**Kick-off: night companion delivery robot**

City districts and campuses ask us for a last-mile companion delivery robot. It walks a person home after dark, lights the way, carries their bag in a locked box and patrols on its way back. We plan a pilot fleet of 40 a year.

**Use**
- Payload 10 kg; bag up to 260 x 160 x 95 mm.
- 6 km/h, four hours per charge.
- Kerbs of 40 mm, up and down. Ramps of 1 in 10, with the bag kept within 2° of level.
- Turns round inside a 1.2 m circle.
- Lamp and screen stand above the roof on escort, and are put away from rain and knocks otherwise.
- Someone with full hands can sound and silence the alarm, with 60 N at most.

**Limits**
- Length 1,050 mm; width 660 mm driving straight; height 800 mm on escort and 700 mm put away.
- 85 kg unladen.
- Rain and road splash, no hosing.
- The lower skin takes shoe knocks of 100 N.

**Safety**
- An emergency stop in plain reach. From 6 km/h on the flat it halts within 1 m, even if power fails, and it stays put on the ramp.

**Fits**
- Our depot's 48 V charger, through a two-pole M20 socket, 20 A.

**Service**
- One technician changes a wheel or the battery in the field without rewiring.

**Money and shop**
- Aim for €18,000 a robot in parts and labour, and €25,000 for all tooling together.
- We are a short-run machine builder with two fitters. Costly series tools are out of reach, and anything that needs long hand-fitting will stall the line.

# The design

**What the street does to it**

1. **Load cases.** At the limits it weighs 85 + 10 = 95 kg, or 233 N a wheel. I let the tyre be the only spring, about 90 N/mm over 18 mm. A 40 mm drop then gives 233 + √(233² + 2·90·233·40) = 1,550 N a wheel and 17 mm of squash. The ramp asks for 93 N, and rolling, at 3 % of the weight, for about 28 N.

**Wheels that climb, level and turn**

2. **Four driven, steered wheels.** Two driven wheels with castors lose: even a 200 mm castor at a 40 mm kerb needs a push of 80/60 = 1.3 times its load, and driven wheels with the same load grip with about 0.7. Four fixed wheels that skid round need about 18 N m each (0.7 friction, 0.60 m wheelbase, 0.54 m track), over twice the 8 N m that a hub motor this thin gives for long, and they wear their tyres.

3. **Each wheel on a 78 mm swinging arm.** Plain suspension can't level the bag. From its normal 38° droop, the arm lifts a wheel by 78·sin 38° = 48 mm, enough to step over the kerb; a 60 mm arm would lift 37. Front and rear can differ by 78 mm over a 558 mm wheelbase, or 8°, against the ramp's 5.7°.

4. **Steering 16° out, 45° in.** More would hit bumper and side ribs. With the arms in, full toe-in turns the robot on the spot. Steel pins in the cross beams end the travel, so a knock can't wind up the cables.

**Eight joints, one drive**

5. **Posture torque.** Standing, 233 N × 0.078 m = 18 N m. With one wheel lifted, a diagonal pair carries all: 36 N m. The kerb gives 121 N m. A size 17 strain wave unit, 100 to 1, gives 31 rated, 70 peak and 143 shock.

6. **Why a hollow unit.** An outside cable loop would hang among wheel and kerb. This unit's 19 mm bore takes a rotating cable tube. A 50 x 14 frameless motor of 0.5 N m turns it at 1,500 rpm for 90°/s.

7. **Steering uses the same drive.** A hub's peak push of 22/0.1525 = 144 N acts 138 mm out: 20 N m. The output bearing sees 1,550 N × 0.158 m = 245 N m of tilt against 325 static. Of the eight joint drives, only the four for posture have a brake.

**A wheel that comes off without rewiring**

8. **Gearless hub motor.** A 305 x 56 tyre surrounds a 218 mm stator. Ramp and rolling need 121·0.1525/4 = 4.6 N m a wheel; it gives 8. For the kerb, the front pair needs 466 N × 0.103 m = 48 N m. Its motors give 44, and the rear pair's push adds 288 N × 0.1125 m = 32.

9. **Brakes closed by springs.** Four of 8 N m give 210 N at the road without current.

10. **Blind-mate plug.** It joins arm and axle, so six M4 screws free a wheel. The motor's drive sits inside, so only supply and CAN run on to the wheel.

**Box and lamp head**

11. **Box.** A folded tub rides on push-to-open slides of 300 mm stroke. The slides need a 4 mm push to unlatch, but the lock bolt leaves 0.8 mm, so a locked box can't be freed by pushing. A lid would have to open through the lamp's place.

12. **Head.** It slides 96 mm at 50°, rising 74 mm. A tilting head leaves a gap that changes shape; a sliding one keeps its section, so fixed wipers seal it both raised and put away, and its cap closes the roof. A Tr8 x 2 screw holds it without current.

13. **Alarm by foot.** Two buttons at the tail hang from a pin above all that a shoe meets, so a push at any height works them.

**Frame and skin for 40 a year**

14. **Frame.** Two 10 mm cross beams carry the steering drives. A welded cage on 20 x 50 x 4 sills joins them, with the battery low between. I estimate 60 MPa at the posts' welds in a kerb drop, to be tested.

15. **Skin.** Injection tools for shells 640 mm long don't fit €25,000. Large skins are formed in cheap hollow tools; small shapes are printed.

**Making**
- Arms, knuckles: milled 6061, seats and threads masked from paint or anodising.
- Rims, covers, cans, outer discs, cable tubes: turned 6061, the rims' seats in one chucking. Axles: 7075, for threads that are reopened. Motor shafts: stainless.
- Cross beams: laser-cut 6061, seats milled. Cage: sawn tube, jig-drilled, TIG welded.
- Decks, shelf, tray and its catches, tub, lift: laser-cut 5052; 4 mm where threads are cut in the sheet.
- Shells, pan, surround, brim: formed ABS, 3 mm; visor: tinted PC. They need draft, and rounded inside corners for the router.
- Roof, bumper, straps: routed ABS. Windows: laser-cut acrylic.
- Lamp pods and lenses, face carrier, head, box door: printed resin. Light rings, inner discs, hub caps, board case, foot buttons and their bracket: printed PETG. Shell brackets and lugs, tail carrier, chin block: printed ABS.
- Tyres: pressed over a core in a two-plate mould.

**Bought**
- Reducers, motors, brakes, encoders, bearings, servo drives, 48 V 38 Ah battery, contactor, computer, lidar, cameras, slides, rails, lock, lamps, switches, seals.

**Cables**
- Four of each corner's cables run from its servo drive in a free loop down the steering tube. The wheel's goes on through the posture tube and a groove in the arm.
- Either stop button cuts the contactor's coil and, by a second channel, the battery's drive output. A four-core cable across the upper deck puts the two in series in both channels. Computer and body lamps stay live.

**Assembly and service**
1. Weld the cage, bolt on the beams, slide in the loaded shelf.
2. Build eight drives on the bench; hang steering drive, knuckle, posture drive and arm, threading cables as each corner stands open.
3. Fit deck, then battery from below onto its plug, with its catches under it before its screws; upper deck, computer, lidar.
4. Fit visor, rear surround, side shells, box, roof, lift and head.
5. Plug on the wheels; close the pan.

For service, a wheel comes off behind its taped hub cap. The battery drops out after the pan, four tray screws and two catches. With screws alone, the last one would let its 11 kg fall on the technician's hands; so the tray first sinks 1 mm onto the catches. The technician slackens their screws, takes the weight on one hand and turns them aside with the other.

**Check**
- Bag: met, 293 x 178 x 106 mm clear between screws for 260 x 160 x 95; a long bag goes in tilted, as the tail covers the first 70 mm of the open box. Payload 10 kg: slides rated 25 kg; the deck that carries them, with the box out, to be tested.
- Speed: met, 7.2 km/h at 125 rpm against 6.
- Four hours: to be tested; 1,824 Wh, less a tenth kept back for lifting the brakes, allows 410 W on average.
- Kerb: torque suffices, 44 + 32 = 76 N m against 48; to be tested. The shock ratings suffice only if the tyre doesn't bottom, and it uses 17 of its 18 mm at an estimated rate. That rate has to be measured, and the tyre made stiffer if it falls short. With only the tyres as springs, kerbs must be met at 0.5 m/s or less.
- Ramp: 8° of levelling in reach; control to 2° to be tested. Staying put without power: missed while the steering can turn, though the hub brakes give 210 N against 93.
- Stop: with the steering held, 0.63 m once the brakes close; closing time to be tested. Without power, and so by either stop button, which cuts the steering drives too: missed, as nothing then holds the steering.
- Turning: met, 0.96 m circle within 1.2; the tyres scrub by 9°.
- Length: met, 941 mm with arms level, about 1,040 mm with the wheels also toed in by 30°, of 1,050. Width: met, 596 mm straight, of 660; steered wheels reach further out.
- Height: met, 714 mm raised and 641 mm put away, at the arms' highest, of 800 and 700.
- Putting away: met for the lamp, whose top sinks to 665 - 74 = 591 mm, under the roof's 599. Missed for the screen: it still faces rain and knocks from the cap's slope, behind 2 mm of acrylic, and needs a cover that isn't in the model yet.
- Mass: estimated 70 kg, to be weighed.
- Alarm: 31 to 49 N at the button's nose by calculation, less lower down; to be tested.
- Shoe knocks, splash, field changes: to be tested; for a battery change the pan's camera lead must be unplugged or hang free, so a sealed plug or some slack has to be added to it. The body only sheds splashes, so drives and most units are sealed themselves.
- Charger: socket met, M20 with two poles for 20 A; 20 A through the battery's plug to be tested, once its maker confirms the small poles for it, as the drives take both power poles. Emergency stop: a button on each shoulder, about 560 mm up; reach to be tested. From the left, one on the right alone would lie across the roof and beyond the raised head.
- Cost and tooling: not costed, the tyre's mould included; quotes must come in before release. One drive used eight times, formed skins and printed parts serve them. Fitting time: not worked out; the eight drives and the cable threading have to be timed on the first robot.
- Trade-offs: steering has no brake, and the controller must narrow its range at some arm positions to clear the body. In a stop without power, the hub brakes turn each steering joint with 210/4 × 0.138 = 7 N m against mere friction. The steering drives must get a brake too, thinner than the posture drives' 16 mm, as only 10 mm are free below the upper deck's skirts. It need hold just 7/100 = 0.07 N m at the motor, but has yet to be found. A longer shaft and cable tube, higher cable loops and a second brake output on each servo drive have to be worked out with it.

The model that follows still has unbraked steering. It can't be released for the street until that is changed.

design.py (build123d, millimetres) builds the pieces and their assembly, and ends with product, the parts list, where each made piece names the folder of its shop programs. Its other words: bodies: what moves as one, the first standing still; joins: how the copies of a body hold; joints: a tree, each at 0 in the pose drawn; stops: copies that meet at the end of a range; couples: gears, screws, belts and cables; rolls: how it runs on the floor; springs: their two ends; cables: drawn only; order: each copy with the way it comes from, and how far; show: about six seconds of the product at work; along: threaded on before the wire is fixed; bends: pressed aside as the other moves; carries: the load of its use; yearly: how many are made in a year; spec: the ratings, loads, sizes and flows of such a product; drives: what moves each axis; tools: tool points with their payload. Part 1 of 5:

FILE: design.py
"""Last-mile companion robot: four steered eccentric wheel units, a pop-up lamp head and a locked box.

x points to the tail, z up; the robot's left side is at -y."""
from functools import cache
from math import asin, atan2, cos, hypot, radians, sin, sqrt, tan

from build123d import *


# ---- Axes
TYRE_D, TYRE_W = 305, 56
WHEEL_Y = 270  # middle plane of the wheels
PIVOT_X = 240  # steering and posture axes
STEER_Y = 132
ECCENTRIC, ARM_DROOP = 78, 38  # pivot to wheel centre, and its angle below the horizontal
AXLE_X = PIVOT_X + ECCENTRIC * cos(radians(ARM_DROOP))
PIVOT_Z = TYRE_D / 2 + ECCENTRIC * sin(radians(ARM_DROOP))
TOE_IN, TOE_OUT, STEER_FREE = 45, 16, 15  # ends of the steering, and the posture at which bumper and ribs leave its whole range free
POSTURE_IN = 63
LIFT_ANGLE, LIFT_STROKE = 50, 96
BOX_STROKE, BOX_PUSH, BOLT_STROKE, BUTTON_SWING = 300, 4, 10, 5

# ---- Body skin
WALL, TRIM_R = 3, 5.5  # formed shells, and the inside corners that the router leaves in them
PAN_Z, DECK_Z, BELT_Z, BROW_Z, ROOF_Z = 163, 218, 382, 496, 605
SIDE_Y, EAVES_Y = 212, 160  # half widths at the belt and at the roof
SHELL_Z, SHELL_EDGE, SHELL_DRAFT, SHELL_DATUM = 222, 16, 1.5, 190  # the outline holds at y = SHELL_DATUM
SHELL_FRONT, SHELL_REAR = -270, 370
TAPER_X, TAPER_R = 192, 1000  # the flanks curve in toward the tail
RIBS, RIB_DRAFT, RIB_R = [(-207, -115), (125, 216)], 30, 6
WAIST_Y, WELL_Y = 197, 177  # foot of the flank between the ribs, and behind the wheels
SILL_Z, LINTEL_Z, LINTEL_X, WINDOW_TIP = 504, 579, (-212, 58), (76, 566)
SEAM_FOOT, SEAM_TOP, SEAM = (-268, BROW_Z), (-197, ROOF_Z), 2
SHELL_OUTLINE = [(SHELL_FRONT, 200), (272, 200), (SHELL_REAR, 391, 8), (SHELL_REAR, BROW_Z - 2, 8), (207, ROOF_Z - 1, 40), (SEAM_TOP[0] + SEAM, ROOF_Z - 1, 4),
                 (LINTEL_X[0], LINTEL_Z, 4), (LINTEL_X[1], LINTEL_Z, 6), (*WINDOW_TIP, 6), (21, SILL_Z, 6), (-213, SILL_Z, 35), (SHELL_FRONT, 444, 30)]
SHELL_BEVEL = [(290, 180, 260), (352, 199, BELT_Z), (365, 190, BELT_Z)]  # three points of the facet along the lower rear edge
KNUCKLE_NOTCH_X, KNUCKLE_NOTCH_Z = 184, 254  # behind the wheels
# Levels of the rounded ends: z, x of the tip, half width, corner radius
NOSE_CROWN, TAIL_CROWN, END_DRAFT, TAIL_BELT_Z = 380, 520, 2, 386
BLENDS = {BELT_Z: 12, TAIL_BELT_Z: 12, BROW_Z: 10}  # radii of their creases
VISOR = [(DECK_Z + 0.5, -347, 166, 110), (258, -346, 166, 110), (266, -336, 166, 110), (272, -331, 166, 110), (BELT_Z, -377, 193, 125), (BROW_Z, -378, 193, 125), (598.5, -283, 144, 85)]
VISOR_BACK, CHEEK_X = -160, -205
VISOR_TRIM = [(SEAM_TOP[0] - 1, ROOF_Z), (SEAM_FOOT[0] - 1, BROW_Z, TRIM_R), (CHEEK_X, BROW_Z), (CHEEK_X, 440), (-258, 380, TRIM_R), (-258, 296), (-290, 296, TRIM_R), (-290, 256), (-327, 256, TRIM_R), (-327, 212)]
BRIM = [(LINTEL_Z, -338, 172, 112), (ROOF_Z, -307, 159.5, 97)]
SURROUND = [(280, 354, 163, 30), (TAIL_BELT_Z, 414, 179, 30), (BROW_Z, 414, 179, 30), (ROOF_Z - 1, 227, 140, 15)]
SURROUND_FRONT = 206
SURROUND_TRIM = [(296, 274), (350, 390, TRIM_R), (350, 490, TRIM_R), (SURROUND_FRONT - 6, 590)]
HEAD_OPENING_Z = 515
DOOR_HALF, DOOR_Z0, DOOR_Z1, DOOR_GAP = 155, 303, 431, 1.2
EYE_Y, EYE_Z, EYE_W, EYE_H = 78, 439, 44, 62
POD = [(DECK_Z + 1, -356, 170, 108), (269, -366, 178, 112), (348, -379, 192, 120)]
POD_FRONT_VIEW = [(104, DECK_Z + 1), (200, DECK_Z + 1), (200, 348), (85, 348), (84, 269)]
GUIDE = [(91, 338, 5), (91, 272, 6), (131, 242, 3), (138, 252, 3), (104, 277, 3), (104, 323, 2), (174, 323, 4), (174, 338, 7)]
POD_LAMP, POD_LEAD_D, POD_SKIRT = (99, 330), 12, (141, 78)  # outer edge of its skirt, and the radius that the knuckle needs behind it
SWEEP_R = 100  # room of the knuckle round its steering axis
TAIL_LAMP_X, TAIL_BLADE_X, TAIL_LAMP_Y, TAIL_LAMP_Z, TAIL_LAMP_H = (358, 371), 387, (184, 199), 443, 92
ROOF_HALF, ROOF_T = 140, 6
STOP_X, STOP_Z, CHARGE_X, KEY_X, PANEL_Z = 126, 545, -34, 14, 440  # a stop button on each shoulder, charging socket and key switch in the right flank
PANEL_HOLE, SOCKET_HOLE = 22.5, 20.5  # for 22 mm switches and an M20 socket
TAIL_CAMERA, TAIL_CAMERA_Z = (8, 24), 180  # looks out under the foot buttons
SEAL_T, SEAL_PRESS, SEAL_HALF = 3, 0.3, 126.5  # lips round the head and the door
ROOF_LAP, ROOF_LAP_END, BRIM_LAP = 5, 194, 12  # under the side shells and under the brim
STRAP_X, STRAP_W, STRAP_HALF, STRAP_H = -149, 55, 143.5, 6
PAN_OUTLINE = [(-391, 0, NOSE_CROWN), (-348, 160, 60), (-168, 188, 30), (-120, 211, 20), (-78, 198, 20), (78, 198, 20), (120, 211, 20), (168, 188, 30), (282, 160, 30), (300, 0, TAIL_CROWN)]
PAN_CHAMFER_Z, PAN_CHAMFER = 173, 18
WHEEL_WELL = [(173, 230), (173, 150, 10), (182, 70, 20), (264, 70, 20), (320, 122, 20), (350, 160), (350, 230)]
BUMPER_Z, BUMPER_H, BUMPER_OUT, BUMPER_HALF, BUMPER_CHAMFER = 185, 25, 21, 128, 2
BUTTON_NOSE, BUTTON_TOE = (370, 259), (322, 185)
BUTTON_PROFILE = [(328, 278), (352, 278), (BUTTON_NOSE[0], 264), BUTTON_NOSE, BUTTON_TOE, (311, 185), (311, 218), (328, 240)]
BUTTON_HOLLOW = [(300, 274), (350, 274), (366, 261), (319, 189), (300, 189)]
BUTTON_REAR_VIEW = [(0.8, 180), (88, 180), (118, 246), (124, 258), (124, 280), (0.8, 280)]
BUTTON_PLAN = [(260, -10), (395, -10), (353, 125, 20), (260, 125)]
BUTTON_STRIP_Z, BUTTON_BAR, BUTTON_BAR_Y = 247, (8, 4), 6  # height and stand-out of the lit strip and the ribs, and their gap to the middle
BUTTON_BARS = [(BUTTON_STRIP_Z - 18.5 * k, 112 - 9 * k) for k in range(4)]  # middle and outer end of the strip, and of three ribs under it

# ---- Head: n runs square to the lift toward the tail, u along the lift
LIFT_DIR = Vector(cos(radians(LIFT_ANGLE)), 0, sin(radians(LIFT_ANGLE)))
LIFT = Plane(origin=(0, 0, 0), x_dir=(LIFT_DIR.Z, 0, -LIFT_DIR.X), z_dir=LIFT_DIR)
HEAD_HALF, HEAD_FRONT, HEAD_BACK = 120, (-336, -303), (-47, -56)  # n in the middle and at the corners
HEAD_Z, HEAD_RIDGE_X, DISPLAY_SLOPE, DISPLAY_CROWN = 679, 274, 30, 900
CAP_H, CAP_RIDGE_X, HEAD_DEPTH = 14, 267, 92
SLOPE = Plane(origin=(HEAD_RIDGE_X, 0, HEAD_Z), x_dir=(cos(radians(DISPLAY_SLOPE)), 0, -sin(radians(DISPLAY_SLOPE))), z_dir=(sin(radians(DISPLAY_SLOPE)), 0, cos(radians(DISPLAY_SLOPE))))
LAMP_JOINT, LAMP_FLUTES, LAMP_PITCH = -291, 13, 17
DISPLAY_WINDOW, WINDOW_T = ((28, 40), (179, 168), 114, 8), 2  # upper and lower end down the slope, half width, corner
HEAD_STRAP_X, HEAD_STRAP_W, HEAD_STRAP_H, STRAP_CHAMFER = 211, 52, 5, 1.5
CAMERA_U, CAMERA_WINDOW = 720, (46, 11)
DISPLAY, DISPLAY_S = (100, 165, 5), 100  # 7 inch panel and its place down the slope
BULKHEAD_N, HEAD_BOARD_U, HEAD_BOARD_Y = -280, 588, (-64, 0, 64)
LUG_Y, LUG_U, LUG_T = 104, (592, 616), 8
CAP_SCREWS = [(HEAD_STRAP_X, -109), (HEAD_STRAP_X, 109)]

# ---- Wheel: z runs outward from its middle plane, x toward the pivot
RIM_D, RIM_W, SEAT_D, SEAT_W = 260, 54, 252, 46
TYRE_SHOULDER, TREAD_BLOCKS, TREAD_SPAN, TREAD_GROOVE, TREAD_DEPTH, TREAD_R = 13, 6, 38, 1.6, 1.2, 144
TYRE_WALL, TYRE_CROWN, BEAD_W, BEAD_GRIP, TYRE_BAR = 2, 3, 6, 0.2, 2  # tubeless, its beads tight on the seats and pressed against the flanges by the air; about 90 N/mm over 18 of travel
RIM_WELL_D, RIM_WELL_Z = 242, (-2, 14)  # takes one side of a bead while the other is lifted over the flange
VALVE_PCD, VALVE_ANGLE, VALVE_L, VALVE_NOTCHES, AIR_D = 239, 22.5, 6, (-45, 45), 2  # filled from the inner side, under the body
RIM_LIP_D, RIM_MOUTH_D = 237, 245  # inside the outer and the inner lip
DISC_D, DISC_T, MARK_D, MARK_DEPTH, MARK_R = 225, 3, 36, 1.6, 1.5
LIGHT_RING_D = 235
INNER_DISC_D, INNER_DISC_Z, DISH_Z, BAND_W = 243, -17.5, -20, 74
ARM_Z, ARM_T, ARM_HUB_R, ARM_END_R, ARM_TAB, ARM_TAB_W = -25, 14, 50, 38, 82, 70
HUB_CAP_T = 4
ROTOR_D, ROTOR_BORE, STATOR_D, STATOR_BORE, STATOR_Z, STATOR_STACK = 230, 219, 218, 178, -3, 8
WEB_Z, WEB_T, WEB_DISH = (12, 20.5), 4, (64, 235)  # the web is dished behind the outer disc
COVER_D, COVER_Z, COVER_PCD, COVER_SCREWS = 244.6, (-16, -13), 237, 8
HUB_BEARING, HUB_BEARING_Z = (40, 52, 7), (-14.5, 12)  # 6808
AXLE_BORE, AXLE_PCD, AXLE_SHOULDER, AXLE_WALL_Z = 22, 31, 43, (11, 14)
AXLE_FLANGE_D, AXLE_FLANGE_Z, SPIDER_PCD = 64, (4, 11), 54
AXLE_PORT_D, AXLE_PORT_Z, RING_LEAD_X, RING_LEAD_W, RING_LEAD_D = 5, 7.5, -7, 4, 1.5  # ways of the leads in the hub
DISC_HUB_Z, DISC_SCREW_Y, DISC_TAP = 14.5, 6, 7.5
HUB_BRAKE, HUB_BRAKE_PCD, HUB_BRAKE_DISC, HUB_FOOT = (70, 100, 116, 12), 108, (91.6, -9.7, -7.5), 3  # bore, body, flange and thickness; its disc
HUB_HEX, HUB_HEX_D, HUB_HEX_Z = 60, 68, (-11.5, -6.5)  # the motor cover's boss, on which the brake's disc floats
HUB_DRIVE, HUB_DRIVE_X, HUB_DRIVE_PITCH = (22, 42, 10), 71.5, 51
PLUG_SEAT, PLUG_NOSE, SOCKET_L = (18, 8), (12, 10), 14  # the wheel's plug stands in the arm, its socket in the axle
INNER_DISC_SCREWS = [(-65, 0), (38, -27), (38, 27)]
PILOT, CABLE_GROOVE, GROOVE_X = 2, (8, 8), (0, ECCENTRIC)  # depth of the pilots; width, depth and ends of the arm's groove
LEAD_IN, PILOT_PLAY, END_FLOAT = 0.5, 0.02, 0.3
ARM_TAP, RIM_TAP, AXLE_TAP, CAN_TAP, KNUCKLE_TAP, FLANGE_TAP, DOWEL_DEPTH = 7, 7, 10, 9.5, 14, 11, 6  # depths
DOWEL_SLOT, OUTPUT_SLOT_DEPTH, AXLE_SLOT_DEPTH = (5, 4.06), 6.5, 7.5  # where a pilot centres, the dowels stand in radial slots and only take torque

# ---- Joint drive, eight alike: z = 0 is the reducer's seat, its output looks up
REDUCER_D, REDUCER_Z, FLANGE_D, FLANGE_T, FLANGE_PCD = 64, (-28.5, 19), 88, 7, 78  # size 17 hollow unit
OUTPUT_D, OUTPUT_Z, OUTPUT_PCD, OUTPUT_BORE = 54, 22, 40, 25
INPUT_D, INPUT_Z, INPUT_PCD, INPUT_BORE = 40, -35.5, 34, 19
RATIO = 100
CAN_D, CAN_NECK_D, CAN_FLANGE, CAN_STEP, CAN_END, CAN_PCD = 70, 62, 4, -34, -70, 56
MOTOR_D, MOTOR_GAP_D, MOTOR_BORE, MOTOR_Z, MOTOR_STACK = 50, 35, 26, -46.5, 14  # frameless 50 x 14
LEAD_D, LEAD_Z, LEAD_GROMMET = 6, -64.5, 8  # way out for the motor's lead
LEAD_SLIT, LEAD_ANGLE = 8, 30  # a drive's leads lie in line and pass a slit in its seat; it is then turned to its screws
SHAFT_FLANGE, SHAFT_BORE, SHAFT_END_D, SHAFT_FLATS, FLATS_PLAY = 3, 16.5, 19.9, 18.6, 0.06  # two flats drive brake disc and encoder
REAR_BEARING, REAR_BEARING_Z, END_COVER_T = (20, 32, 7), -78, 10  # 6804
BRAKE_T, ENCODER_T, ENCODER_HUB = 16, 12, (23, 6)
TUBE_D, TUBE_BORE, TUBE_MOUTH, TUBE_FLANGE, TUBE_SPIGOT, DOG_D = 15, 13, 14, (30, 1), 1.5, 2
TUBE_RING, TUBE_RING_GAP = (27, 1.5), 1.2  # bore and cord of the O-ring on the tube's flange, and its squeezed height
POSTURE_Y = WHEEL_Y + ARM_Z - ARM_T + PILOT - OUTPUT_Z
RING_T, KNUCKLE_Z, KNUCKLE_T, KNUCKLE_SCREW_X, KNUCKLE_ROWS, KNUCKLE_PIN_X = 30, 240, 10, 36, 17, 26
STOP_LUG, STOP_PIN, STOP_PIN_R = (12, 58), (12, 40), 52  # a lug of the knuckle swings between two pins in the cross beam
RING_Y = POSTURE_Y - CAN_FLANGE - RING_T / 2
STEER_Z = KNUCKLE_Z + KNUCKLE_T - PILOT + OUTPUT_Z

# ---- Frame
BEAM_Z, BEAM_T = STEER_Z + CAN_FLANGE, 10
ROOF_UNDER, RIVET_HEAD, SHELL_LUG_T = ROOF_Z - ROOF_T, 0.5, 4  # the roof lies on four lugs of the side shells, and these on the heads of rivet nuts
CAGE_Z, CAGE_TOP, CAGE_Y, TUBE, TUBE_T = BEAM_Z + BEAM_T, ROOF_UNDER - SHELL_LUG_T - RIVET_HEAD, 133, 20, 3
POST_X, SILL_HALF, SILL_H, SILL_T, CAGE_BOLT_X, VENT_D = 175, 201, 50, 4, (150, 193), 3  # the sills stand on edge
DECK_T, DECK_HANGERS = 4, [(sx * x, sy * 46) for sx in (-1, 1) for x in (216, 262) for sy in (-1, 1)]
BATTERY, TRAY_T, TRAY_Z, TRAY_HALF, TRAY_W, TRAY_LIP = (240, 300, 92), 3, 172, 126, 310, 21
TRAY_SCREWS = [(sx * 141, sy * 110) for sx in (-1, 1) for sy in (-1, 1)]
TRAY_CATCH, CATCH_GAP, CATCH_SCREWS = (33, 14), 4, [(-158, -80), (158, 80)]  # length and width; the gap takes the tray's lip with 1 of play
BATTERY_SCREWS = [(sx * 90, sy * 120) for sx in (-1, 1) for sy in (-1, 1)]
PAN_POSTS = [(-318, -50), (-318, 50), *[(sx * 128, sy * 164) for sx in (-1, 1) for sy in (-1, 1)], (240, -48), (240, 48)]
SIREN_X = -296
SHEET, BEND_R, FOOT_T = 4, 5, 4  # tapped sheet, and the feet of the units on it
SHELF_Z = CAGE_Z + SHEET
SHELF_SCREWS = [(sx * 222, sy * 72) for sx in (-1, 1) for sy in (-1, 1)]
SERVO, SERVO_AT = (110, 64, 20), (140, 52)
POWER_BOARD, POWER_BOARD_AT, POWER_BOARD_HOLES = (96, 110), (-20, -18), (86, 100)
PLUGS = {"supply": (-30, -46, 4.5), "siren": (-14, -46, 3), "left button": (8, -46, 3), "right button": (27, -46, 3), "lock": (-38, -30.5, 3), "left eye": (-38, -18, 3), "left pod": (-38, -8, 2.5),
         "right pod": (-38, 2, 2.5), "right eye": (-38, 12, 3), "head lamp": (-38, 22, 3), "display": (-38, 32, 2.5), "precharge": (-32, 46, 2.5), "lift": (-18, 46, 4), "coil": (-2, 46, 3),
         "stop": (10, 46, 3), "right tail": (21, 46, 2.5), "left tail": (32, 46, 2.5), "USB": (-30, 17, 3.5)}  # places on the power board, and sizes of their cables
USB_PLUG_L = 32  # free room before the controller's socket
CASE_ROOM, CASE_FLOOR, CASE_LIP, CASE_SEAL, BOARD_POST, LID_POST = 2, 2, 6, 6, 6, 30  # the board's case: its cables leave sideways through foam under the lid
CONTACTOR_AT, CONTACTOR_PITCH, CONTACTOR_STUDS, BATTERY_SLOT, LOW_SLOT = (-12, 98), 56, (18, 46, 56), (-12, 57), (-16, -100)
PRECHARGE, PRECHARGE_AT, PRECHARGE_PITCH, BATTERY_PLUG_PITCH, BATTERY_PLUG_Z = (32, 24, 22), (-76, 102), 42, 94, (270, 303)
CONVERTER, CONVERTER_X, CONVERTER_PITCH = (44, 100, 28), (-176, 150), 112
SHELF_SLOT, UPPER_SLOT, UPPER_SLOTS, TIE_Z = (82, 22), (58, 18), [(-40, -88), (-40, 88)], CAGE_Z + SILL_H + 12
UPPER_Z, UPPER_X, UPPER_SKIRT_Z = 427, (-300, 372), 372
UPPER_SCREWS = [(sx * POST_X, sy * 60) for sx in (-1, 1) for sy in (-1, 1)]
BRACKET_X, BRACKET_FOOT_Y, BRACKET_PAD_Z = 184, 161, (BELT_Z + 5, BROW_Z - 5)  # each side shell stands on two ears of the cross beams, screwed from below
ROOF_SCREWS = [(x, sy * CAGE_Y) for x in (STRAP_X, 150) for sy in (-1, 1)]
FACE_SCREWS, CHIN_SCREWS, TAIL_SCREWS = [(-262, -30), (-262, 30)], [(-333, -24), (-333, 24)], [(326, -60), (326, 60)]
ANTENNA, ANTENNA_AT = (60, 60, 12), (-222, 60)
LIDAR_X, LIDAR_Z, LIDAR_D, LIDAR_H = -156, 487, 103, 72
LIDAR_SCREWS = [(LIDAR_X + x, y) for x, y in ((-44, 0), (22, -38), (22, 38))]
LIDAR_POSTS, LIDAR_LEAD, LIDAR_PLATE_Z = [(LIDAR_X + x, y) for x, y in ((-64, 0), (32, -55), (32, 55))], (LIDAR_X + 16, 0), LIDAR_Z - SHEET
COMPUTER, COMPUTER_X, COMPUTER_HOLES = (110, 120, 48), -42, (90, 132)
LAMP_BOARD, LAMP_BOARD_PITCH, PCB_T = (44, 64), 56, 1.6
EYE_BOARD_X, FACE_CAMERA_Z = -340, 452

# ---- Box, lift and foot buttons
TUB_X, TUB_HALF, TUB_Z, TUB_T = (44, 344), 98, (312, 420), 1.5
SLIDE_X, SLIDE_Z, SLIDE = 30, 394, (300, 12.7, 35)  # 35 x 300 full-extension ball slide
SLIDE_HOLES, TUB_HOLES = ([SLIDE_X + SLIDE[0] - back for back in backs] for backs in ((261, 165, 37), (265, 150, 35)))
SLIDE_WEB, SLIDE_MIDDLE, STAY_X, STAY_Z = 1, (6, 7.2), 283, (382, 410)
DOOR_SCREWS = [(sy * 66, z) for sy in (-1, 1) for z in (342, 400)]
LOCK_AT, LOCK_PITCH, BOLT_D, BOLT_BITE = (225, TUB_T / 2 - TUB_HALF), 40, 8, 6  # over the tub's left wall
NOTCH_Z, NOTCH_PLAY, RAMP_L = TUB_Z[1] - BOLT_BITE - 2, 0.8, 24  # locked, the box can't make the push that frees its slides
BOX_MAGNET = (LOCK_AT[0] - 12, TUB_T - TUB_HALF, TUB_Z[1] - 5)  # under the lock's door sensor when the box is shut
STAND_N, STAND_U, STAND_HALF, STAND_FOOT_X = -215, (425, 590), 84, (112, 160)
STAND_SCREWS = [(x, sy * 101) for x in (120, 152) for sy in (-1, 1)]
RAIL_Y, RAIL_U, RAIL_L, RAIL_HOLES = 54, 434.5, 145, (10, 60, 85, 135)  # MGN12
CARRIAGE, CARRIAGE_HOLES, CARRIAGE_TAP, CARRIAGE_U = (27, 45.4, 13), 20, 3.5, 459 + LIFT_STROKE  # MGN12H
YOKE_N, YOKE_T, YOKE_U = STAND_N - CARRIAGE[2], 4, (440 + LIFT_STROKE, 626)
SCREW_N, SCREW_L, SCREW_LEAD, NEMA, NEMA_HOLES, NEMA_TAP = -256, 135, 2, 42.3, 31, 4.5  # NEMA 17 with Tr8 x 2
NUT_PCD, NUT_T, LIFT_STOP = 16, 3.5, (8, 8)
HINGE_X, HINGE_Z, HINGE_D, HINGE_BORE, HINGE_HALF, HINGE_HUB = 318, 298, 6, 6.3, 86, 14  # behind the rear surround, well above all that a toe meets
BUTTON_WEB_Y, BUTTON_WEB_X, BUTTON_WEB_Z, BUTTON_RIB = (7, 75), (320, 325), 247, 4
BUTTON_WALL_X, BUTTON_TONGUE_X, BUTTON_TONGUE_Z, BUTTON_STOP_Y = (280, 290), 284, (296, 303), (37, 49)
BUTTON_SPRING_AT, BUTTON_SENSOR_AT, BUTTON_SENSOR_X = (24, 258), (60, 262), 282  # y and z
BUTTON_SCREWS, BUTTON_FOOT_Z, BUTTON_LEAD = [(x, y) for x in (246, 270) for y in (-18, 18)], DECK_Z + 7, (60, 236)

BEARING_PRESS, BEARING_SLIP, SHAFT_PRESS, DOWEL_HOLES = 0.03, 0.02, 0.01, (3.98, 4.03)  # the rings that turn are pressed, into N7 seats or onto k5 journals; the others slide
PITCH = {3: 0.5, 4: 0.7, 5: 0.8, 6: 1}
CLEAR = {3: 3.4, 4: 4.5, 5: 5.5, 6: 6.6}
BARREL_SEAT = 8.1  # for lamps and sensors of 8 across
TAPPING_PILOT, WASHER_T = 2.4, {3: 1, 4: 0.8}
COUNTERBORE, COUNTERSINK = {4: (8, 4.5), 6: (11, 5)}, {3: 6.72, 4: 8.96}  # for ISO 4762 and ISO 10642 heads
UP = (Align.CENTER, Align.CENTER, Align.MIN)
DOWN = (Align.CENTER, Align.CENTER, Align.MAX)


# ---- Sketching aids

def rounded(corners, inset=0, on=Plane.XY):
    """A face through corners (u, v) or (u, v, radius), moved inward by inset."""
    spots = [Vector(c[0], c[1]) for c in corners]
    sense = 1 if sum(a.cross(b).Z for a, b in zip(spots, spots[1:] + spots[:1])) > 0 else -1
    turns = []
    for k, corner in enumerate(corners):
        a, b = (spots[k] - spots[k - 1]).normalized(), (spots[(k + 1) % len(spots)] - spots[k]).normalized()
        turn = atan2(a.cross(b).Z, a.dot(b))
        tip = spots[k] + Vector(-a.Y - b.Y, a.X + b.X) * (sense * inset / (1 + a.dot(b)))
        radius = corner[2] - inset * sense * (1 if turn > 0 else -1) if len(corner) > 2 else 0
        leg = max(radius, 0) * tan(abs(turn) / 2)
        turns.append((tip - a * leg, a, tip + b * leg))
    edges = []
    for (start, way, end), after in zip(turns, turns[1:] + turns[:1]):
        if (end - start).length > 1e-6:
            edges.append(Edge.make_tangent_arc(start, way, end))
        if (after[0] - end).length > 1e-6:
            edges.append(Edge.make_line(end, after[0]))
    face = Face(Wire(edges))
    return on.from_local_coords(face if face.normal_at().Z > 0 else -face)


def both_sides(half):
    """An outline that is symmetric about its first axis, from its upper half."""
    return [*half, *[(c[0], -c[1], *c[2:]) for c in half[::-1] if c[1]]]


def section(corners, inset=0):
    """Half section (radius, z) of a round piece."""
    return rounded(corners, inset, Plane.XZ)


def span(xs, ys, zs):
    """A block between three pairs of limits."""
    return Solid.make_box(*(abs(b - a) for a, b in (xs, ys, zs)), Plane((min(xs), min(ys), min(zs))))


def rod(d, start, way, length):
    return Solid.make_cylinder(d / 2, length, Plane(origin=start, z_dir=way))


def circle_of(pcd, count, start=0):
    return [(pcd / 2 * cos(radians(start + 360 * k / count)), pcd / 2 * sin(radians(start + 360 * k / count))) for k in range(count)]


def grid_of(a, b, at=(0, 0)):
    return [(at[0] + sa * a / 2, at[1] + sb * b / 2) for sa in (-1, 1) for sb in (-1, 1)]


def holes(d, spots, z0, z1):
    return [rod(d, (x, y, min(z0, z1)), (0, 0, 1), abs(z1 - z0)) for x, y in spots]


def tapped(d, spots, mouth, floor):
    """Blind threads from mouth to floor, with the core drilled three pitches further."""
    return holes(d, spots, mouth, floor) + holes(d - PITCH[d], spots, floor, floor + 3 * PITCH[d] * (1 if floor > mouth else -1))


def dowel_holes(d, spots, mouth, floor):
    """Reamed blind holes, with the drill's point."""
    way = (0, 0, 1 if floor > mouth else -1)
    return holes(d, spots, mouth, floor) + [Solid.make_cone(1.9, 0, 1.14, Plane((x, y, floor), z_dir=way)) for x, y in spots]


def dowel_slots(spots, centre=(0, 0), z=0):
    """Each points at centre."""
    with BuildSketch(*[Plane(origin=(*spot, z), x_dir=Vector(spot) - Vector(centre), z_dir=(0, 0, 1)) for spot in spots]) as slots:
        SlotOverall(*DOWEL_SLOT)
    return slots.sketch


def pilot(d, spot, mouth, depth):
    """A shallow seat with its lead-in."""
    lead = LEAD_IN * depth / abs(depth)
    return Pos(*spot, mouth) * Solid.revolve(section([(0, 0), (d / 2 + LEAD_IN, 0), (d / 2, lead), (d / 2, depth), (0, depth)]), 360, Axis.Z)


def end_plan(z, tip, half, corner, back):
    """Level outline of the nose or tail: a crown, two corners and sides that open toward back."""
    way = 1 if tip > back else -1
    crown, lean = TAIL_CROWN if way > 0 else NOSE_CROWN, radians(END_DRAFT)
    centre_y = half - corner * cos(lean)
    centre_x = tip - way * (crown - sqrt((crown - corner) ** 2 - centre_y ** 2))
    turn = atan2(centre_y, way * (centre_x - tip) + crown)
    shoulder = lambda a, side: (centre_x + way * corner * cos(a), side * (centre_y + corner * sin(a)), z)
    square = radians(90) - lean
    foot = lambda side: (back, side * (half + abs(back - shoulder(square, 1)[0]) * tan(lean)), z)
    return Wire([Edge.make_line(foot(-1), shoulder(square, -1)), Edge.make_three_point_arc(*(shoulder(a, -1) for a in (square, (square + turn) / 2, turn))),
                 Edge.make_three_point_arc(shoulder(turn, -1), (tip, 0, z), shoulder(turn, 1)),
                 Edge.make_three_point_arc(*(shoulder(a, 1) for a in (turn, (square + turn) / 2, square))), Edge.make_line(shoulder(square, 1), foot(1)), Edge.make_line(foot(1), foot(-1))])


def end_body(levels, back, wall=0, past=0):
    """The faceted solid through levels, or the room a wall inside it; past runs it on above and below."""
    way = 1 if levels[0][1] > back else -1
    onward = lambda a, b, dz: tuple(p + (p - q) * dz / abs(a[0] - b[0]) for p, q in zip(a, b))
    levels = [onward(levels[0], levels[1], past), *levels[1:-1], onward(levels[-1], levels[-2], past)]
    rows, creases = [], []
    for k, (z, tip, half, corner) in enumerate(levels):
        facets = [(levels[i], levels[i + 1]) for i in (max(k - 1, 0), min(k, len(levels) - 2))]
        front, side = ([(b[c] - a[c]) * s / (b[0] - a[0]) for a, b in facets] for c, s in ((1, way), (2, 1)))
        dz = 0 if abs(front[0] - front[1]) < 1e-6 else wall * (hypot(1, front[0]) - hypot(1, front[1])) / (front[0] - front[1])
        narrower = sum(wall * hypot(1, s) - s * dz for s in side) / 2
        rows.append(end_plan(z + dz, tip - way * (wall * hypot(1, front[0]) - front[0] * dz), half - narrower, corner - wall, back))
        creases += [(z + dz, BLENDS[z] - wall)] if z in BLENDS else []
    body = Solid.make_loft(rows, ruled=True)
    for z, radius in creases:
        body = body.fillet(radius, [edge for edge in body.edges().filter_by_position(Axis.Z, z - 0.01, z + 0.01) if abs(edge.center().X - back) > 1])
    return body


def flank_y(z):
    """Half width of the body above the brow."""
    return SIDE_Y - (z - BROW_Z) * (SIDE_Y - EAVES_Y) / (ROOF_Z - BROW_Z)


def along_flank(corners, inset=0, shift=0):
    """A cross section (y, z) run along the body: straight, then curving in toward the tail."""
    face = rounded([(y - shift, z) for y, z in corners], inset, Plane.YZ.offset(TAPER_X))
    return Solid.extrude(face, (-500, 0, 0)).fuse(Solid.revolve(face, 14, Axis((TAPER_X, SIDE_Y - TAPER_R, 0), (0, 0, -1))))


def flank_section(foot):
    return [(60, 180), (SIDE_Y - (SIDE_Y - foot) * (BELT_Z - 180) / (BELT_Z - SHELL_Z), 180), *[(SIDE_Y, BELT_Z)] * (foot < SIDE_Y), (SIDE_Y, BROW_Z), (flank_y(630), 630), (60, 630)]


@cache
def flank(wall=0):
    """The right flank as a solid, or the room a wall inside it: three sloping recesses between two upright ribs."""
    body = along_flank(flank_section(SIDE_Y), wall)
    for x0, x1, foot in ((-320, RIBS[0][0], WELL_Y), (RIBS[0][1], RIBS[1][0], WAIST_Y), (RIBS[1][1], 450, WELL_Y)):
        slope = (SIDE_Y - foot) / (BELT_Z - SHELL_Z)
        wedge = along_flank([(SIDE_Y - slope * (BELT_Z - 170), 170), (SIDE_Y + 30, 170), (SIDE_Y + 30, BELT_Z + 40), (SIDE_Y + slope * 40, BELT_Z + 40)], shift=wall * hypot(1, slope))
        run, lip = 70 * tan(radians(RIB_DRAFT)), SIDE_Y + 0.05
        bay = rounded([(x0 + run, lip - 70), (x1 - run, lip - 70), (x1, lip, RIB_R), (x1 + 20, lip), (x1 + 20, lip + 14), (x0 - 20, lip + 14), (x0 - 20, lip), (x0, lip, RIB_R)], -wall)
        body = body.cut(wedge & Solid.extrude(bay, (0, 0, 500)))
    return body


@cache
def shell_prism(wall=0):
    """The side shell's outline drawn along y, with the draft of its edge."""
    ends = [rounded(SHELL_OUTLINE, wall + (y - SHELL_DATUM) * tan(radians(SHELL_DRAFT)), Plane.XZ.offset(-y)).outer_wire() for y in (100, 215)]
    return Solid.make_loft(ends, ruled=True)


@cache
def shell_body(wall=0):
    """The right side shell as a solid, or the room a wall inside it."""
    low, high, edge = (Vector(spot) for spot in SHELL_BEVEL)
    bevel = Plane(origin=low, z_dir=(high - low).cross(edge - low))
    return (flank(wall) & shell_prism(wall)).split(bevel.offset(-wall), Keep.BOTTOM)


def pan_body(wall=0, top=DECK_Z - 0.5):
    lean, rise = tan(radians(1)), PAN_CHAMFER / (PAN_CHAMFER_Z - PAN_Z)
    knee = PAN_CHAMFER_Z + wall * (hypot(1, rise) - 1) / rise
    rows = [(PAN_Z + wall, PAN_CHAMFER + wall * (hypot(1, rise) - rise) + 0.8), (knee, wall + (DECK_Z - knee) * lean), (top, wall + (DECK_Z - top) * lean)]
    return Solid.make_loft([rounded(both_sides(PAN_OUTLINE), inset, Plane.XY.offset(z)).outer_wire() for z, inset in rows], ruled=True)


def wheel_wells(z):
    return [rounded([(sx * c[0], sy * c[1], *c[2:]) for c in WHEEL_WELL], on=Plane.XY.offset(z)) for sx in (-1, 1) for sy in (-1, 1)]


def bowed(front, back, half, radius, inset=0, on=Plane.XY):
    """A face with straight sides and bowed ends; each end is given in the middle and at its corners."""
    arcs = []
    for (middle, corner), way in ((front, -1), (back, 1)):
        r = (half ** 2 + (middle - corner) ** 2) / (2 * abs(middle - corner))
        x = middle - way * (r - sqrt((r - inset) ** 2 - (half - inset) ** 2))
        arcs.append(Edge.make_three_point_arc((x, -way * (half - inset)), (middle - way * inset, 0), (x, way * (half - inset))))
    face = Face(Wire([arcs[0], Edge.make_line(arcs[0] @ 1, arcs[1] @ 0), arcs[1], Edge.make_line(arcs[1] @ 1, arcs[0] @ 0)]))
    return on.from_local_coords(face.fillet_2d(max(radius - inset, 1), face.vertices()))


def head_prism(inset=0):
    """The head's section drawn along the lift."""
    return Solid.extrude(bowed(HEAD_FRONT, HEAD_BACK, HEAD_HALF, 7, inset, LIFT.offset(380)), LIFT_DIR * 400)


def under_ridge(x, z, down=0):
    """All that lies under a level top and the display's slope behind it, moved down the lift."""
    corners = [(-100, z), (x, z), (x + 300, z - 300 * tan(radians(DISPLAY_SLOPE))), (x + 300, 300), (-100, 300)]
    return Solid.extrude(rounded(corners, on=Plane.XZ.offset(150)), (0, 300, 0)).moved(Location(LIFT_DIR * -down))


def under_crown(depth=0):
    """All that lies under the crowned slope of the display."""
    rise = sqrt(DISPLAY_CROWN ** 2 - HEAD_HALF ** 2)
    across = Plane(origin=SLOPE.from_local_coords((-300, 0, -rise)), x_dir=-SLOPE.z_dir, z_dir=SLOPE.x_dir)
    return Solid.make_cylinder(DISPLAY_CROWN - depth, 600, across)


def lift_at(n, y, u):
    return LIFT.from_local_coords((n, y, u))


def lift_span(ns, ys, us):
    return LIFT.location * span(ns, ys, us)


def bent_strip(line, thickness, radius, on):
    """Section of a bent sheet whose outside or inside runs along line, with the metal on its left."""
    spots = [Vector(p) for p in line]
    ways = [(b - a).normalized() for a, b in zip(spots, spots[1:])]
    near, far = [], []
    for k, spot in enumerate(spots):
        a, b = ways[max(k - 1, 0)], ways[min(k, len(ways) - 1)]
        other = spot + Vector(-a.Y - b.Y, a.X + b.X) * (thickness / (1 + a.dot(b)))
        radii = () if a is b else (radius + thickness, radius) if a.cross(b).Z > 0 else (radius, radius + thickness)
        near.append((spot.X, spot.Y, *radii[:1]))
        far.append((other.X, other.Y, *radii[1:]))
    return rounded(near + far[::-1], on=on)


# ---- Body skin

def side_view_box(xs, zs, radius):
    return rounded([(xs[i], zs[k], radius) for i, k in ((0, 0), (1, 0), (1, 1), (0, 1))], on=Plane.XZ)


def knuckle_notches():
    return [side_view_box((s * KNUCKLE_NOTCH_X, s * (KNUCKLE_NOTCH_X + 160)), (SHELL_Z - 40, KNUCKLE_NOTCH_Z), 16) for s in (-1, 1)]


def tail_lamp_notch():
    return side_view_box((TAIL_LAMP_X[0] - 0.5, SHELL_REAR + 16), (TAIL_LAMP_Z - TAIL_LAMP_H / 2 - 0.5, TAIL_LAMP_Z + TAIL_LAMP_H / 2 + 0.5), 3.5)


WINDOW_LEAN = atan2(SIDE_Y - EAVES_Y, ROOF_Z - BROW_Z)
STOP_PANELS = [Plane(origin=(STOP_X, side * flank_y(STOP_Z), STOP_Z), x_dir=(1, 0, 0), z_dir=(0, side * cos(WINDOW_LEAN), sin(WINDOW_LEAN))) for side in (-1, 1)]
STOP_PANEL = STOP_PANELS[1]
KEY_PANEL, CHARGE_PANEL = (Plane(origin=(x, SIDE_Y, PANEL_Z), x_dir=(1, 0, 0), z_dir=(0, 1, 0)) for x in (KEY_X, CHARGE_X))
PANELS = [(STOP_PANEL, PANEL_HOLE), (KEY_PANEL, PANEL_HOLE), (CHARGE_PANEL, SOCKET_HOLE)]


def make_side_shell(side=1):
    with BuildPart() as shell:
        add(shell_body())
        add(shell_body(WALL), mode=Mode.SUBTRACT)
        y, z = flank_y(LINTEL_Z + WALL) - WALL, LINTEL_Z + WALL  # the sheet gathers in the lintel's sharp inside corner
        extrude(rounded([(y - 2, z - 1), (y + 1, z - 1), (y - 0.6, z + 1)], on=Plane.YZ.offset(LINTEL_X[0] + 5)), LINTEL_X[1] - LINTEL_X[0] - 5)
        add(along_flank(flank_section(WELL_Y), shift=SHELL_EDGE), mode=Mode.SUBTRACT)
        split(bisect_by=Plane.XY.offset(SHELL_Z))
        for notch in (*knuckle_notches(), tail_lamp_notch()):
            extrude(notch, -250, mode=Mode.SUBTRACT)
        add([rod(d, panel.origin + panel.z_dir, -panel.z_dir, WALL + 2) for panel, d in (PANELS if side > 0 else PANELS[:1])], mode=Mode.SUBTRACT)  # the left one has only a stop button
        if side < 0:
            mirror(about=Plane.XZ, mode=Mode.REPLACE)
    return shell.part


def make_left_side_shell():
    return make_side_shell(-1)


def make_right_side_shell():
    return make_side_shell(1)


def make_side_window():
    """Smoked like the visor: black from outside, it passes the cameras' light and the lidar's. Lies flat: x as on the robot, y up the sloping flank from the brow."""
    seam_x = lambda z: SEAM_FOOT[0] + 1 + (z - BROW_Z) * (SEAM_TOP[0] - SEAM_FOOT[0]) / (ROOF_Z - BROW_Z)
    corners = [(seam_x(BROW_Z + 2), BROW_Z + 2), (40, BROW_Z + 2, 6), (WINDOW_TIP[0] + 16, WINDOW_TIP[1], 6), (70, LINTEL_Z + 11, 6), (seam_x(LINTEL_Z + 11), LINTEL_Z + 11)]
    with BuildPart() as pane:
        extrude(rounded([(x, (z - BROW_Z) / cos(WINDOW_LEAN), *r) for x, z, *r in corners]), WALL)
    return pane.part


def window_place(side):
    up = Vector(0, -side * sin(WINDOW_LEAN), cos(WINDOW_LEAN))
    seat = Plane(origin=(0, side * (SIDE_Y - SHELL_EDGE), BROW_Z), x_dir=(1, 0, 0), z_dir=Vector(1, 0, 0).cross(up))
    return seat.location * Pos(0, 0, -WALL if side < 0 else 0)


def eye_outline(grow=0):
    return rounded([(y, z, EYE_W / 2 - 0.5) for y, z in ((-EYE_W / 2, -EYE_H / 2), (EYE_W / 2, -EYE_H / 2), (EYE_W / 2, EYE_H / 2), (-EYE_W / 2, EYE_H / 2))], -grow, Plane.YZ)


def eye_prisms(grow, x0, x1):
    return [Solid.extrude(eye_outline(grow).moved(Pos(x0, side * EYE_Y, EYE_Z)), (x1 - x0, 0, 0)) for side in (-1, 1)]


@cache
def visor_body(wall=0):
    return end_body(VISOR, VISOR_BACK + 10 * bool(wall), wall, past=bool(wall))


def visor_waste():
    return rounded([*VISOR_TRIM, (-150, 212), (-150, ROOF_Z)], on=Plane.XZ)


def make_visor():
    with BuildPart() as visor:
        add(visor_body())
        add(visor_body(WALL), mode=Mode.SUBTRACT)
        extrude(visor_waste(), 220, both=True, mode=Mode.SUBTRACT)
        add(eye_prisms(0.2, -390, -350), mode=Mode.SUBTRACT)
        add([rod(POD_LEAD_D, (-390, side * POD_LAMP[0], POD_LAMP[1]), (1, 0, 0), 70) for side in (-1, 1)], mode=Mode.SUBTRACT)  # lamp leads
    return visor.part


def make_eye_lens():
    with BuildPart() as lens:
        add(eye_prisms(0, -390, -350)[1] & visor_body(-0.3))
        add(visor_body(WALL + 2), mode=Mode.SUBTRACT)
    return lens.part


def eye_place(side):
    return Location() if side > 0 else Pos(0, 0, 2 * EYE_Z) * Rot(180, 0, 0)


def roof_plan(grow, z):
    """The dark middle of the roof, and with grow the lap that runs under the brim and the side shells."""
    tip, half, corner = BRIM[1][1] + 18, ROOF_HALF, BRIM[1][3] - 18
    return rounded(both_sides([(tip - 7, 0, NOSE_CROWN - 18), (tip + 21, half, corner), (260, half)]), -grow, Plane.XY.offset(z))


def brim_body(wall=0, past=0):
    (z0, tip0, half0, corner0), (z1, tip1, half1, corner1) = BRIM
    front, side = (tip1 - tip0) / (z1 - z0), (half0 - half1) / (z1 - z0)
    rows = [end_plan(z, tip0 + front * (z - z0) + wall * hypot(1, front), half0 - side * (z - z0) - wall * hypot(1, side), corner0 - 1.4 * wall + (corner1 - corner0) * (z - z0) / (z1 - z0), -150)
            for z in (z0 - past, z1 - wall)]
    return Solid.make_loft(rows, ruled=True)


BRIM_TRIM = [(SEAM_TOP[0] + 3, ROOF_Z + 6), (-219, LINTEL_Z - 6)]


def brim_waste():
    return rounded([*BRIM_TRIM, (-140, LINTEL_Z - 6), (-140, ROOF_Z + 6)], on=Plane.XZ)


def make_brim():
    with BuildPart() as brim:
        add(brim_body())
        add(brim_body(WALL, 1), mode=Mode.SUBTRACT)
        extrude(roof_plan(0.5, ROOF_Z - 10), 20, mode=Mode.SUBTRACT)
        extrude(brim_waste(), 200, both=True, mode=Mode.SUBTRACT)
    return brim.part


HEAD_BAY = ((61, 103), (270, 260), HEAD_HALF + 1.5, 6)  # opening of the roof


def make_roof():
    with BuildPart() as roof:
        extrude(roof_plan(BRIM_LAP, ROOF_UNDER), ROOF_T - WALL)
        add(span((-400, 400), (-ROOF_HALF - ROOF_LAP, ROOF_HALF + ROOF_LAP), (ROOF_UNDER, ROOF_Z)), mode=Mode.INTERSECT)
        for s in (-1, 1):
            extrude(rounded([(ROOF_LAP_END, s * ROOF_HALF, TRIM_R), (ROOF_LAP_END, s * EAVES_Y), (300, s * EAVES_Y), (300, s * ROOF_HALF)], on=Plane.XY.offset(ROOF_UNDER)), ROOF_T, mode=Mode.SUBTRACT)
        extrude(roof_plan(0, ROOF_UNDER), ROOF_T)
        split(bisect_by=Plane.YZ.offset(SURROUND_FRONT - 0.2), keep=Keep.BOTTOM)
        extrude(bowed(*HEAD_BAY, on=Plane.XY.offset(ROOF_UNDER)), 10, both=True, mode=Mode.SUBTRACT)
        with Locations(*[(x, y, ROOF_Z) for x, y in ROOF_SCREWS]):
            CounterSinkHole(CLEAR[4] / 2, COUNTERSINK[4] / 2, counter_sink_angle=90)
    return roof.part


def head_seal(reach):
    """All that lies between the head's wall and reach outside it."""
    return head_prism(-reach).cut(head_prism(1 + SEAL_PRESS)) & span((0, 450), (-SEAL_HALF, SEAL_HALF), (400, ROOF_UNDER))


def make_roof_seal():
    """Sticks under the roof and wipes the head; what it catches runs back over the rear surround"""
    with BuildPart() as seal:
        add(head_seal(10) & span((0, SURROUND_FRONT), (-150, 150), (ROOF_UNDER - SEAL_T, ROOF_UNDER)))
    return seal.part


def make_roof_strap():
    with BuildPart() as strap:
        with BuildSketch():
            RectangleRounded(STRAP_W, 2 * STRAP_HALF, 4)
        extrude(amount=STRAP_H)
        chamfer(strap.edges().group_by(Axis.Z)[-1], STRAP_CHAMFER)
    return strap.part


@cache
def surround_body(wall=0):
    return end_body(SURROUND, SURROUND_FRONT - 40 - 10 * bool(wall), wall, past=bool(wall))


def opening(half, z0, z1, grow=0):
    return rounded([(y, z, TRIM_R) for y, z in ((-half, z0), (half, z0), (half, z1), (-half, z1))], -grow, Plane.YZ)


def surround_waste():
    return rounded([*SURROUND_TRIM, (150, 590), (150, 274)], on=Plane.XZ)


DOOR_OPENING, HEAD_OPENING = (DOOR_HALF, DOOR_Z0, DOOR_Z1), (HEAD_HALF + 1.5, HEAD_OPENING_Z, ROOF_Z + 14)
TAIL_LEAD, TAIL_LEAD_D = (364, TAIL_LAMP_Z), 9


def make_rear_surround():
    with BuildPart() as surround:
        add(surround_body())
        add(surround_body(WALL), mode=Mode.SUBTRACT)
        split(bisect_by=Plane.YZ.offset(SURROUND_FRONT))
        extrude(surround_waste(), 220, both=True, mode=Mode.SUBTRACT)
        for limits in (HEAD_OPENING, DOOR_OPENING):
            extrude(opening(*limits), 450, mode=Mode.SUBTRACT)
        add(rod(TAIL_LEAD_D, (TAIL_LEAD[0], -200, TAIL_LEAD[1]), (0, 1, 0), 400), mode=Mode.SUBTRACT)
    return surround.part


def make_surround_seal():
    """Carries the roof's seal on round the back of the head"""
    with BuildPart() as seal:
        add(head_prism(-24).cut(head_prism(1 + SEAL_PRESS)) & span((SURROUND_FRONT, 450), (-SEAL_HALF, SEAL_HALF), (BROW_Z + 4, ROOF_Z)))
        add(surround_body(WALL), mode=Mode.INTERSECT)
        add(surround_body(WALL + SEAL_T + 2), mode=Mode.SUBTRACT)
    return seal.part


def make_door_seal():
    """Fills the door's seam, with its foot stuck behind the surround."""
    with BuildPart() as seal:
        add([Solid.extrude(opening(*DOOR_OPENING, grow), (450, 0, 0)) & surround_body(depth) for grow, depth in ((0, 1), (4, WALL))])
        add(surround_body(WALL + 2), mode=Mode.SUBTRACT)
        extrude(opening(*DOOR_OPENING, -DOOR_GAP - SEAL_PRESS), 450, mode=Mode.SUBTRACT)
    return seal.part


def make_box_door():
    with BuildPart() as door:
        extrude(opening(*DOOR_OPENING, -DOOR_GAP), 450)
        add(surround_body(), mode=Mode.INTERSECT)
        add(surround_body(WALL), mode=Mode.SUBTRACT)
        for y in {y for y, z in DOOR_SCREWS}:  # webs and bosses to the tub
            add(span((TUB_X[1], 420), (y - 1.5, y + 1.5), (326, 414)) & surround_body(1))
        add([rod(9, (TUB_X[1], y, z), (1, 0, 0), 16) for y, z in DOOR_SCREWS])
        add([rod(TAPPING_PILOT, (TUB_X[1], y, z), (1, 0, 0), 13) for y, z in DOOR_SCREWS], mode=Mode.SUBTRACT)
    return door.part


def guide_prism(grow=0):
    return Solid.extrude(rounded(GUIDE, -grow, Plane.YZ.offset(-390)), (110, 0, 0))


def pod_body(wall=0):
    return end_body(POD, -200, wall, past=bool(wall))


def knuckle_room(radius=SWEEP_R):
    return rod(2 * radius, (-PIVOT_X, STEER_Y, PAN_Z), (0, 0, 1), KNUCKLE_NOTCH_Z - PAN_Z)


POD_LAMP_X, GUIDE_DEPTH = -356.5, 3.5


def make_lamp_pod(side=1):
    with BuildPart() as pod:
        add(pod_body() & Solid.extrude(rounded(POD_FRONT_VIEW, on=Plane.YZ.offset(SHELL_FRONT - 1.5)), (-130, 0, 0)))
        add(visor_body(), mode=Mode.SUBTRACT)
        add([knuckle_room() & span((-400, 0), (POD_SKIRT[0], 300), (0, 300)), knuckle_room(POD_SKIRT[1]), rod(FLANGE_D + 4, (-PIVOT_X, STEER_Y, PAN_Z), (0, 0, 1), CAGE_Z + 2 - PAN_Z)], mode=Mode.SUBTRACT)
        add(guide_prism(0.2).cut(pod_body(GUIDE_DEPTH)), mode=Mode.SUBTRACT)
        add(rod(BARREL_SEAT, (-380, *POD_LAMP), (1, 0, 0), 50), mode=Mode.SUBTRACT)
        if side < 0:
            mirror(about=Plane.XZ, mode=Mode.REPLACE)
    return pod.part

def make_lamp_guide(side=1):
    with BuildPart() as guide:
        add(guide_prism() & pod_body(-1.5))
        add(pod_body(GUIDE_DEPTH), mode=Mode.SUBTRACT)
        if side < 0:
            mirror(about=Plane.XZ, mode=Mode.REPLACE)
    return guide.part


def make_left_lamp_pod():
    return make_lamp_pod(-1)


def make_right_lamp_pod():
    return make_lamp_pod(1)


def make_left_lamp_guide():
    return make_lamp_guide(-1)


def make_right_lamp_guide():
    return make_lamp_guide(1)


def make_tail_lens():
    """Red bar in the side shell's notch, on the corner of the rear surround; z = 0 is its middle."""
    with BuildPart() as lens:
        with BuildSketch():
            add(rounded([(TAIL_LAMP_X[0], 170), (TAIL_LAMP_X[1], 170), (TAIL_LAMP_X[1], TAIL_LAMP_Y[1]), (TAIL_LAMP_X[0], TAIL_LAMP_Y[1], 3)]))
        extrude(amount=TAIL_LAMP_H / 2, both=True)
        fillet(lens.edges().filter_by(Axis.Y).group_by(Axis.X)[0], 2.9)
        add(surround_body().moved(Pos(0, 0, -TAIL_LAMP_Z)), mode=Mode.SUBTRACT)
        add(rod(BARREL_SEAT, (TAIL_LEAD[0], 170, 0), (0, 1, 0), 22), mode=Mode.SUBTRACT)  # lamp
    return lens.part


def make_tail_blade():
    with BuildPart() as blade:
        with BuildSketch():
            RectangleRounded(TAIL_BLADE_X - TAIL_LAMP_X[1], TAIL_LAMP_H, 2)
        extrude(amount=15)
    return blade.part


def tail_place(side):
    return Pos(0, 0, TAIL_LAMP_Z) * Rot(0 if side > 0 else 180, 0, 0)


SIREN_SLOT, SIREN_SLOTS = (44, 7), [(SIREN_X + 12 * k - 18, 0) for k in range(4)]  # they drain the pan too, as the wheel wells do
PAN_TAIL = PAN_OUTLINE[-1][0] - 4


def make_belly_pan():
    with BuildPart() as pan:
        add(pan_body())
        add(pan_body(WALL, DECK_Z + 1), mode=Mode.SUBTRACT)
        for well in wheel_wells(PAN_Z - 1):
            extrude(well, 60, mode=Mode.SUBTRACT)
        with BuildSketch(Plane.XY.offset(PAN_Z)):
            with Locations(*PAN_POSTS):
                Circle(CLEAR[4] / 2)
            with Locations(*SIREN_SLOTS):
                SlotOverall(*SIREN_SLOT, rotation=90)
        extrude(amount=WALL, mode=Mode.SUBTRACT)
        add(rod(TAIL_CAMERA[0] + 0.2, (PAN_TAIL + 2, 0, TAIL_CAMERA_Z), (-1, 0, 0), 12), mode=Mode.SUBTRACT)
    return pan.part


def make_bumper():
    with BuildPart() as bumper:
        with BuildSketch() as band:
            add(rounded(both_sides(PAN_OUTLINE), -BUMPER_OUT))
            add(rounded(both_sides(PAN_OUTLINE), 0.1), mode=Mode.SUBTRACT)
            add(rounded(both_sides([(-420, BUMPER_HALF + 32), (-335, BUMPER_HALF - 6)])), mode=Mode.INTERSECT)
            fillet(band.vertices().group_by(Axis.X)[-2], 10)
        extrude(amount=BUMPER_H)
        chamfer(bumper.edges().group_by(Axis.Z)[-1], BUMPER_CHAMFER)
    return bumper.part


def round_the_tail(corners):
    """A side view (x, z) at the middle, swept across the tail's crown."""
    axis = Axis((SURROUND[1][1] - TAIL_CROWN, 0, 0), (0, 0, 1))
    return Solid.revolve(section(corners).rotate(axis, -2), 24, axis)


def button_bar(z, end, grow=0):
    """A round-ended, bevelled bar that stands out of the button's sloping face."""
    (x0, z0), (x1, z1), (height, proud), sunk = BUTTON_TOE, BUTTON_NOSE, BUTTON_BAR, 1.5 + grow
    face, low, high = lambda z: x0 + (z - z0) * (x1 - x0) / (z1 - z0), z - height / 2 - grow, z + height / 2 + grow
    profile = [(-sunk, low + 0.8), (-0.3, low), (proud - 1.8, low), (proud, low + 1.5), (proud, high - 3), (proud - 1.6, high - 1.4), (-0.5, high), (-sunk, high)]
    band = round_the_tail([(face(level) + out, level) for out, level in profile])
    ends = [(y, level, height / 2) for y, level in ((BUTTON_BAR_Y - grow, low - 0.2), (end + grow, low - 0.2), (end + grow, high + 0.2), (BUTTON_BAR_Y - grow, high + 0.2))]
    return band & Solid.extrude(rounded(ends, on=Plane.YZ.offset(280)), (110, 0, 0))


def button_body(profile, wall=0):
    return (round_the_tail(profile) & Solid.extrude(rounded(BUTTON_REAR_VIEW, wall, Plane.YZ.offset(270)), (110, 0, 0))
            & Solid.extrude(rounded(BUTTON_PLAN, wall, Plane.XY.offset(PAN_Z)), (0, 0, 130)))


BUTTON_LAMP = (351, 60, BUTTON_STRIP_Z)


def make_foot_button(side=1):
    (y0, y1), (front, back), (under, over), top = BUTTON_WEB_Y, BUTTON_WEB_X, BUTTON_TONGUE_Z, BUTTON_PROFILE[0][1]
    lever = [(BUTTON_TONGUE_X, under), (HINGE_X - 6, under), (front, top + 8), (front, BUTTON_WEB_Z), (back, BUTTON_WEB_Z), (back, top - 4), (back + 12, top - 4), (back + 12, top), (back, HINGE_Z),
             (HINGE_X, over), (BUTTON_TONGUE_X, over)]
    rib = [(back - 1, BUTTON_WEB_Z), (back + 5, BUTTON_WEB_Z), (360, 259), (360, 263), (345, top - 2), (back - 1, top - 2)]
    with BuildPart() as button:
        add([button_body(BUTTON_PROFILE), *[button_bar(*bar) for bar in BUTTON_BARS[1:]]])
        add(button_body(BUTTON_HOLLOW, WALL), mode=Mode.SUBTRACT)
        extrude(rounded(lever, on=Plane.XZ.offset(-y0)), y1 - y0, dir=(0, 1, 0))  # lever with its tongue, ribs and hub
        for y in (y0, y1 - BUTTON_RIB):
            extrude(rounded(rib, on=Plane.XZ.offset(-y)), BUTTON_RIB, dir=(0, 1, 0))
        add([rod(HINGE_HUB, (HINGE_X, y0, HINGE_Z), (0, 1, 0), y1 - y0), rod(8, (front, *BUTTON_SPRING_AT), (-1, 0, 0), 5)])
        add(rod(14, (BUTTON_LAMP[0] - 6, *BUTTON_LAMP[1:]), (1, 0, 0), 20) & round_the_tail(BUTTON_PROFILE))
        add(rod(HINGE_BORE, (HINGE_X, 0, HINGE_Z), (0, 1, 0), 100), mode=Mode.SUBTRACT)
        add(rod(6.1, (front, *BUTTON_SENSOR_AT), (1, 0, 0), 3), mode=Mode.SUBTRACT)
        add(button_bar(*BUTTON_BARS[0], 0.2), mode=Mode.SUBTRACT)
        add(rod(BARREL_SEAT, (BUTTON_LAMP[0] - 8, *BUTTON_LAMP[1:]), (1, 0, 0), 22), mode=Mode.SUBTRACT)
        if side < 0:
            mirror(about=Plane.XZ, mode=Mode.REPLACE)
    return button.part


def make_button_strip(side=1):
    with BuildPart() as strip:
        add(button_bar(*BUTTON_BARS[0]))
        if side < 0:
            mirror(about=Plane.XZ, mode=Mode.REPLACE)
    return strip.part


def make_left_foot_button():
    return make_foot_button(-1)


def make_right_foot_button():
    return make_foot_button(1)


def make_left_button_strip():
    return make_button_strip(-1)


def make_right_button_strip():
    return make_button_strip(1)


# ---- Head

def head_band(inset):
    """The head between its cap and its lower edge."""
    return (head_prism(inset) & under_ridge(CAP_RIDGE_X, HEAD_Z - CAP_H)).cut(under_ridge(CAP_RIDGE_X, HEAD_Z - CAP_H, HEAD_DEPTH))


HEAD_BOARD_N = BULKHEAD_N - WALL - 4
HEAD_BOARD_SCREWS = [(y, HEAD_BOARD_U + s * LAMP_BOARD_PITCH / 2) for y in HEAD_BOARD_Y for s in (-1, 1)]


def make_head_housing():
    across = lambda d, n, y, u, length: rod(d, lift_at(n, y, u), LIFT.x_dir, length)
    lug = (YOKE_N - YOKE_T - LUG_T, YOKE_N - YOKE_T)
    with BuildPart() as housing:
        add(head_band(1) & lift_span((LAMP_JOINT, 0), (-150, 150), (400, 800)))
        add(head_prism(1 + WALL), mode=Mode.SUBTRACT)
        add(head_band(2) & lift_span((BULKHEAD_N - WALL, BULKHEAD_N), (-150, 150), (400, 800)))  # bulkhead, lugs and bosses
        add([across(7, HEAD_BOARD_N, y, u, 12) for y, u in HEAD_BOARD_SCREWS])
        add([lift_span(lug, (s * (LUG_Y - 8), s * (HEAD_HALF - 2)), (LUG_U[0] - 8, LUG_U[1] + 8)) for s in (-1, 1)])
        add([span((x - 5, x + 5), (y - 5 * y / abs(y), y + 9 * y / abs(y)), (HEAD_Z - CAP_H - 16, HEAD_Z - CAP_H)) for x, y in CAP_SCREWS])
        add([across(TAPPING_PILOT, HEAD_BOARD_N, y, u, 12) for y, u in HEAD_BOARD_SCREWS], mode=Mode.SUBTRACT)
        add([across(CLEAR[4], lug[0], s * LUG_Y, u, LUG_T) for s in (-1, 1) for u in LUG_U], mode=Mode.SUBTRACT)
        add([across(11, BULKHEAD_N - 5, s * LUG_Y, u, 10) for s in (-1, 1) for u in LUG_U], mode=Mode.SUBTRACT)
        add([across(9, BULKHEAD_N - 5, y, HEAD_BOARD_U, 10) for y in HEAD_BOARD_Y], mode=Mode.SUBTRACT)
        add(holes(TAPPING_PILOT, CAP_SCREWS, HEAD_Z - CAP_H - 12, HEAD_Z - CAP_H), mode=Mode.SUBTRACT)
    return housing.part
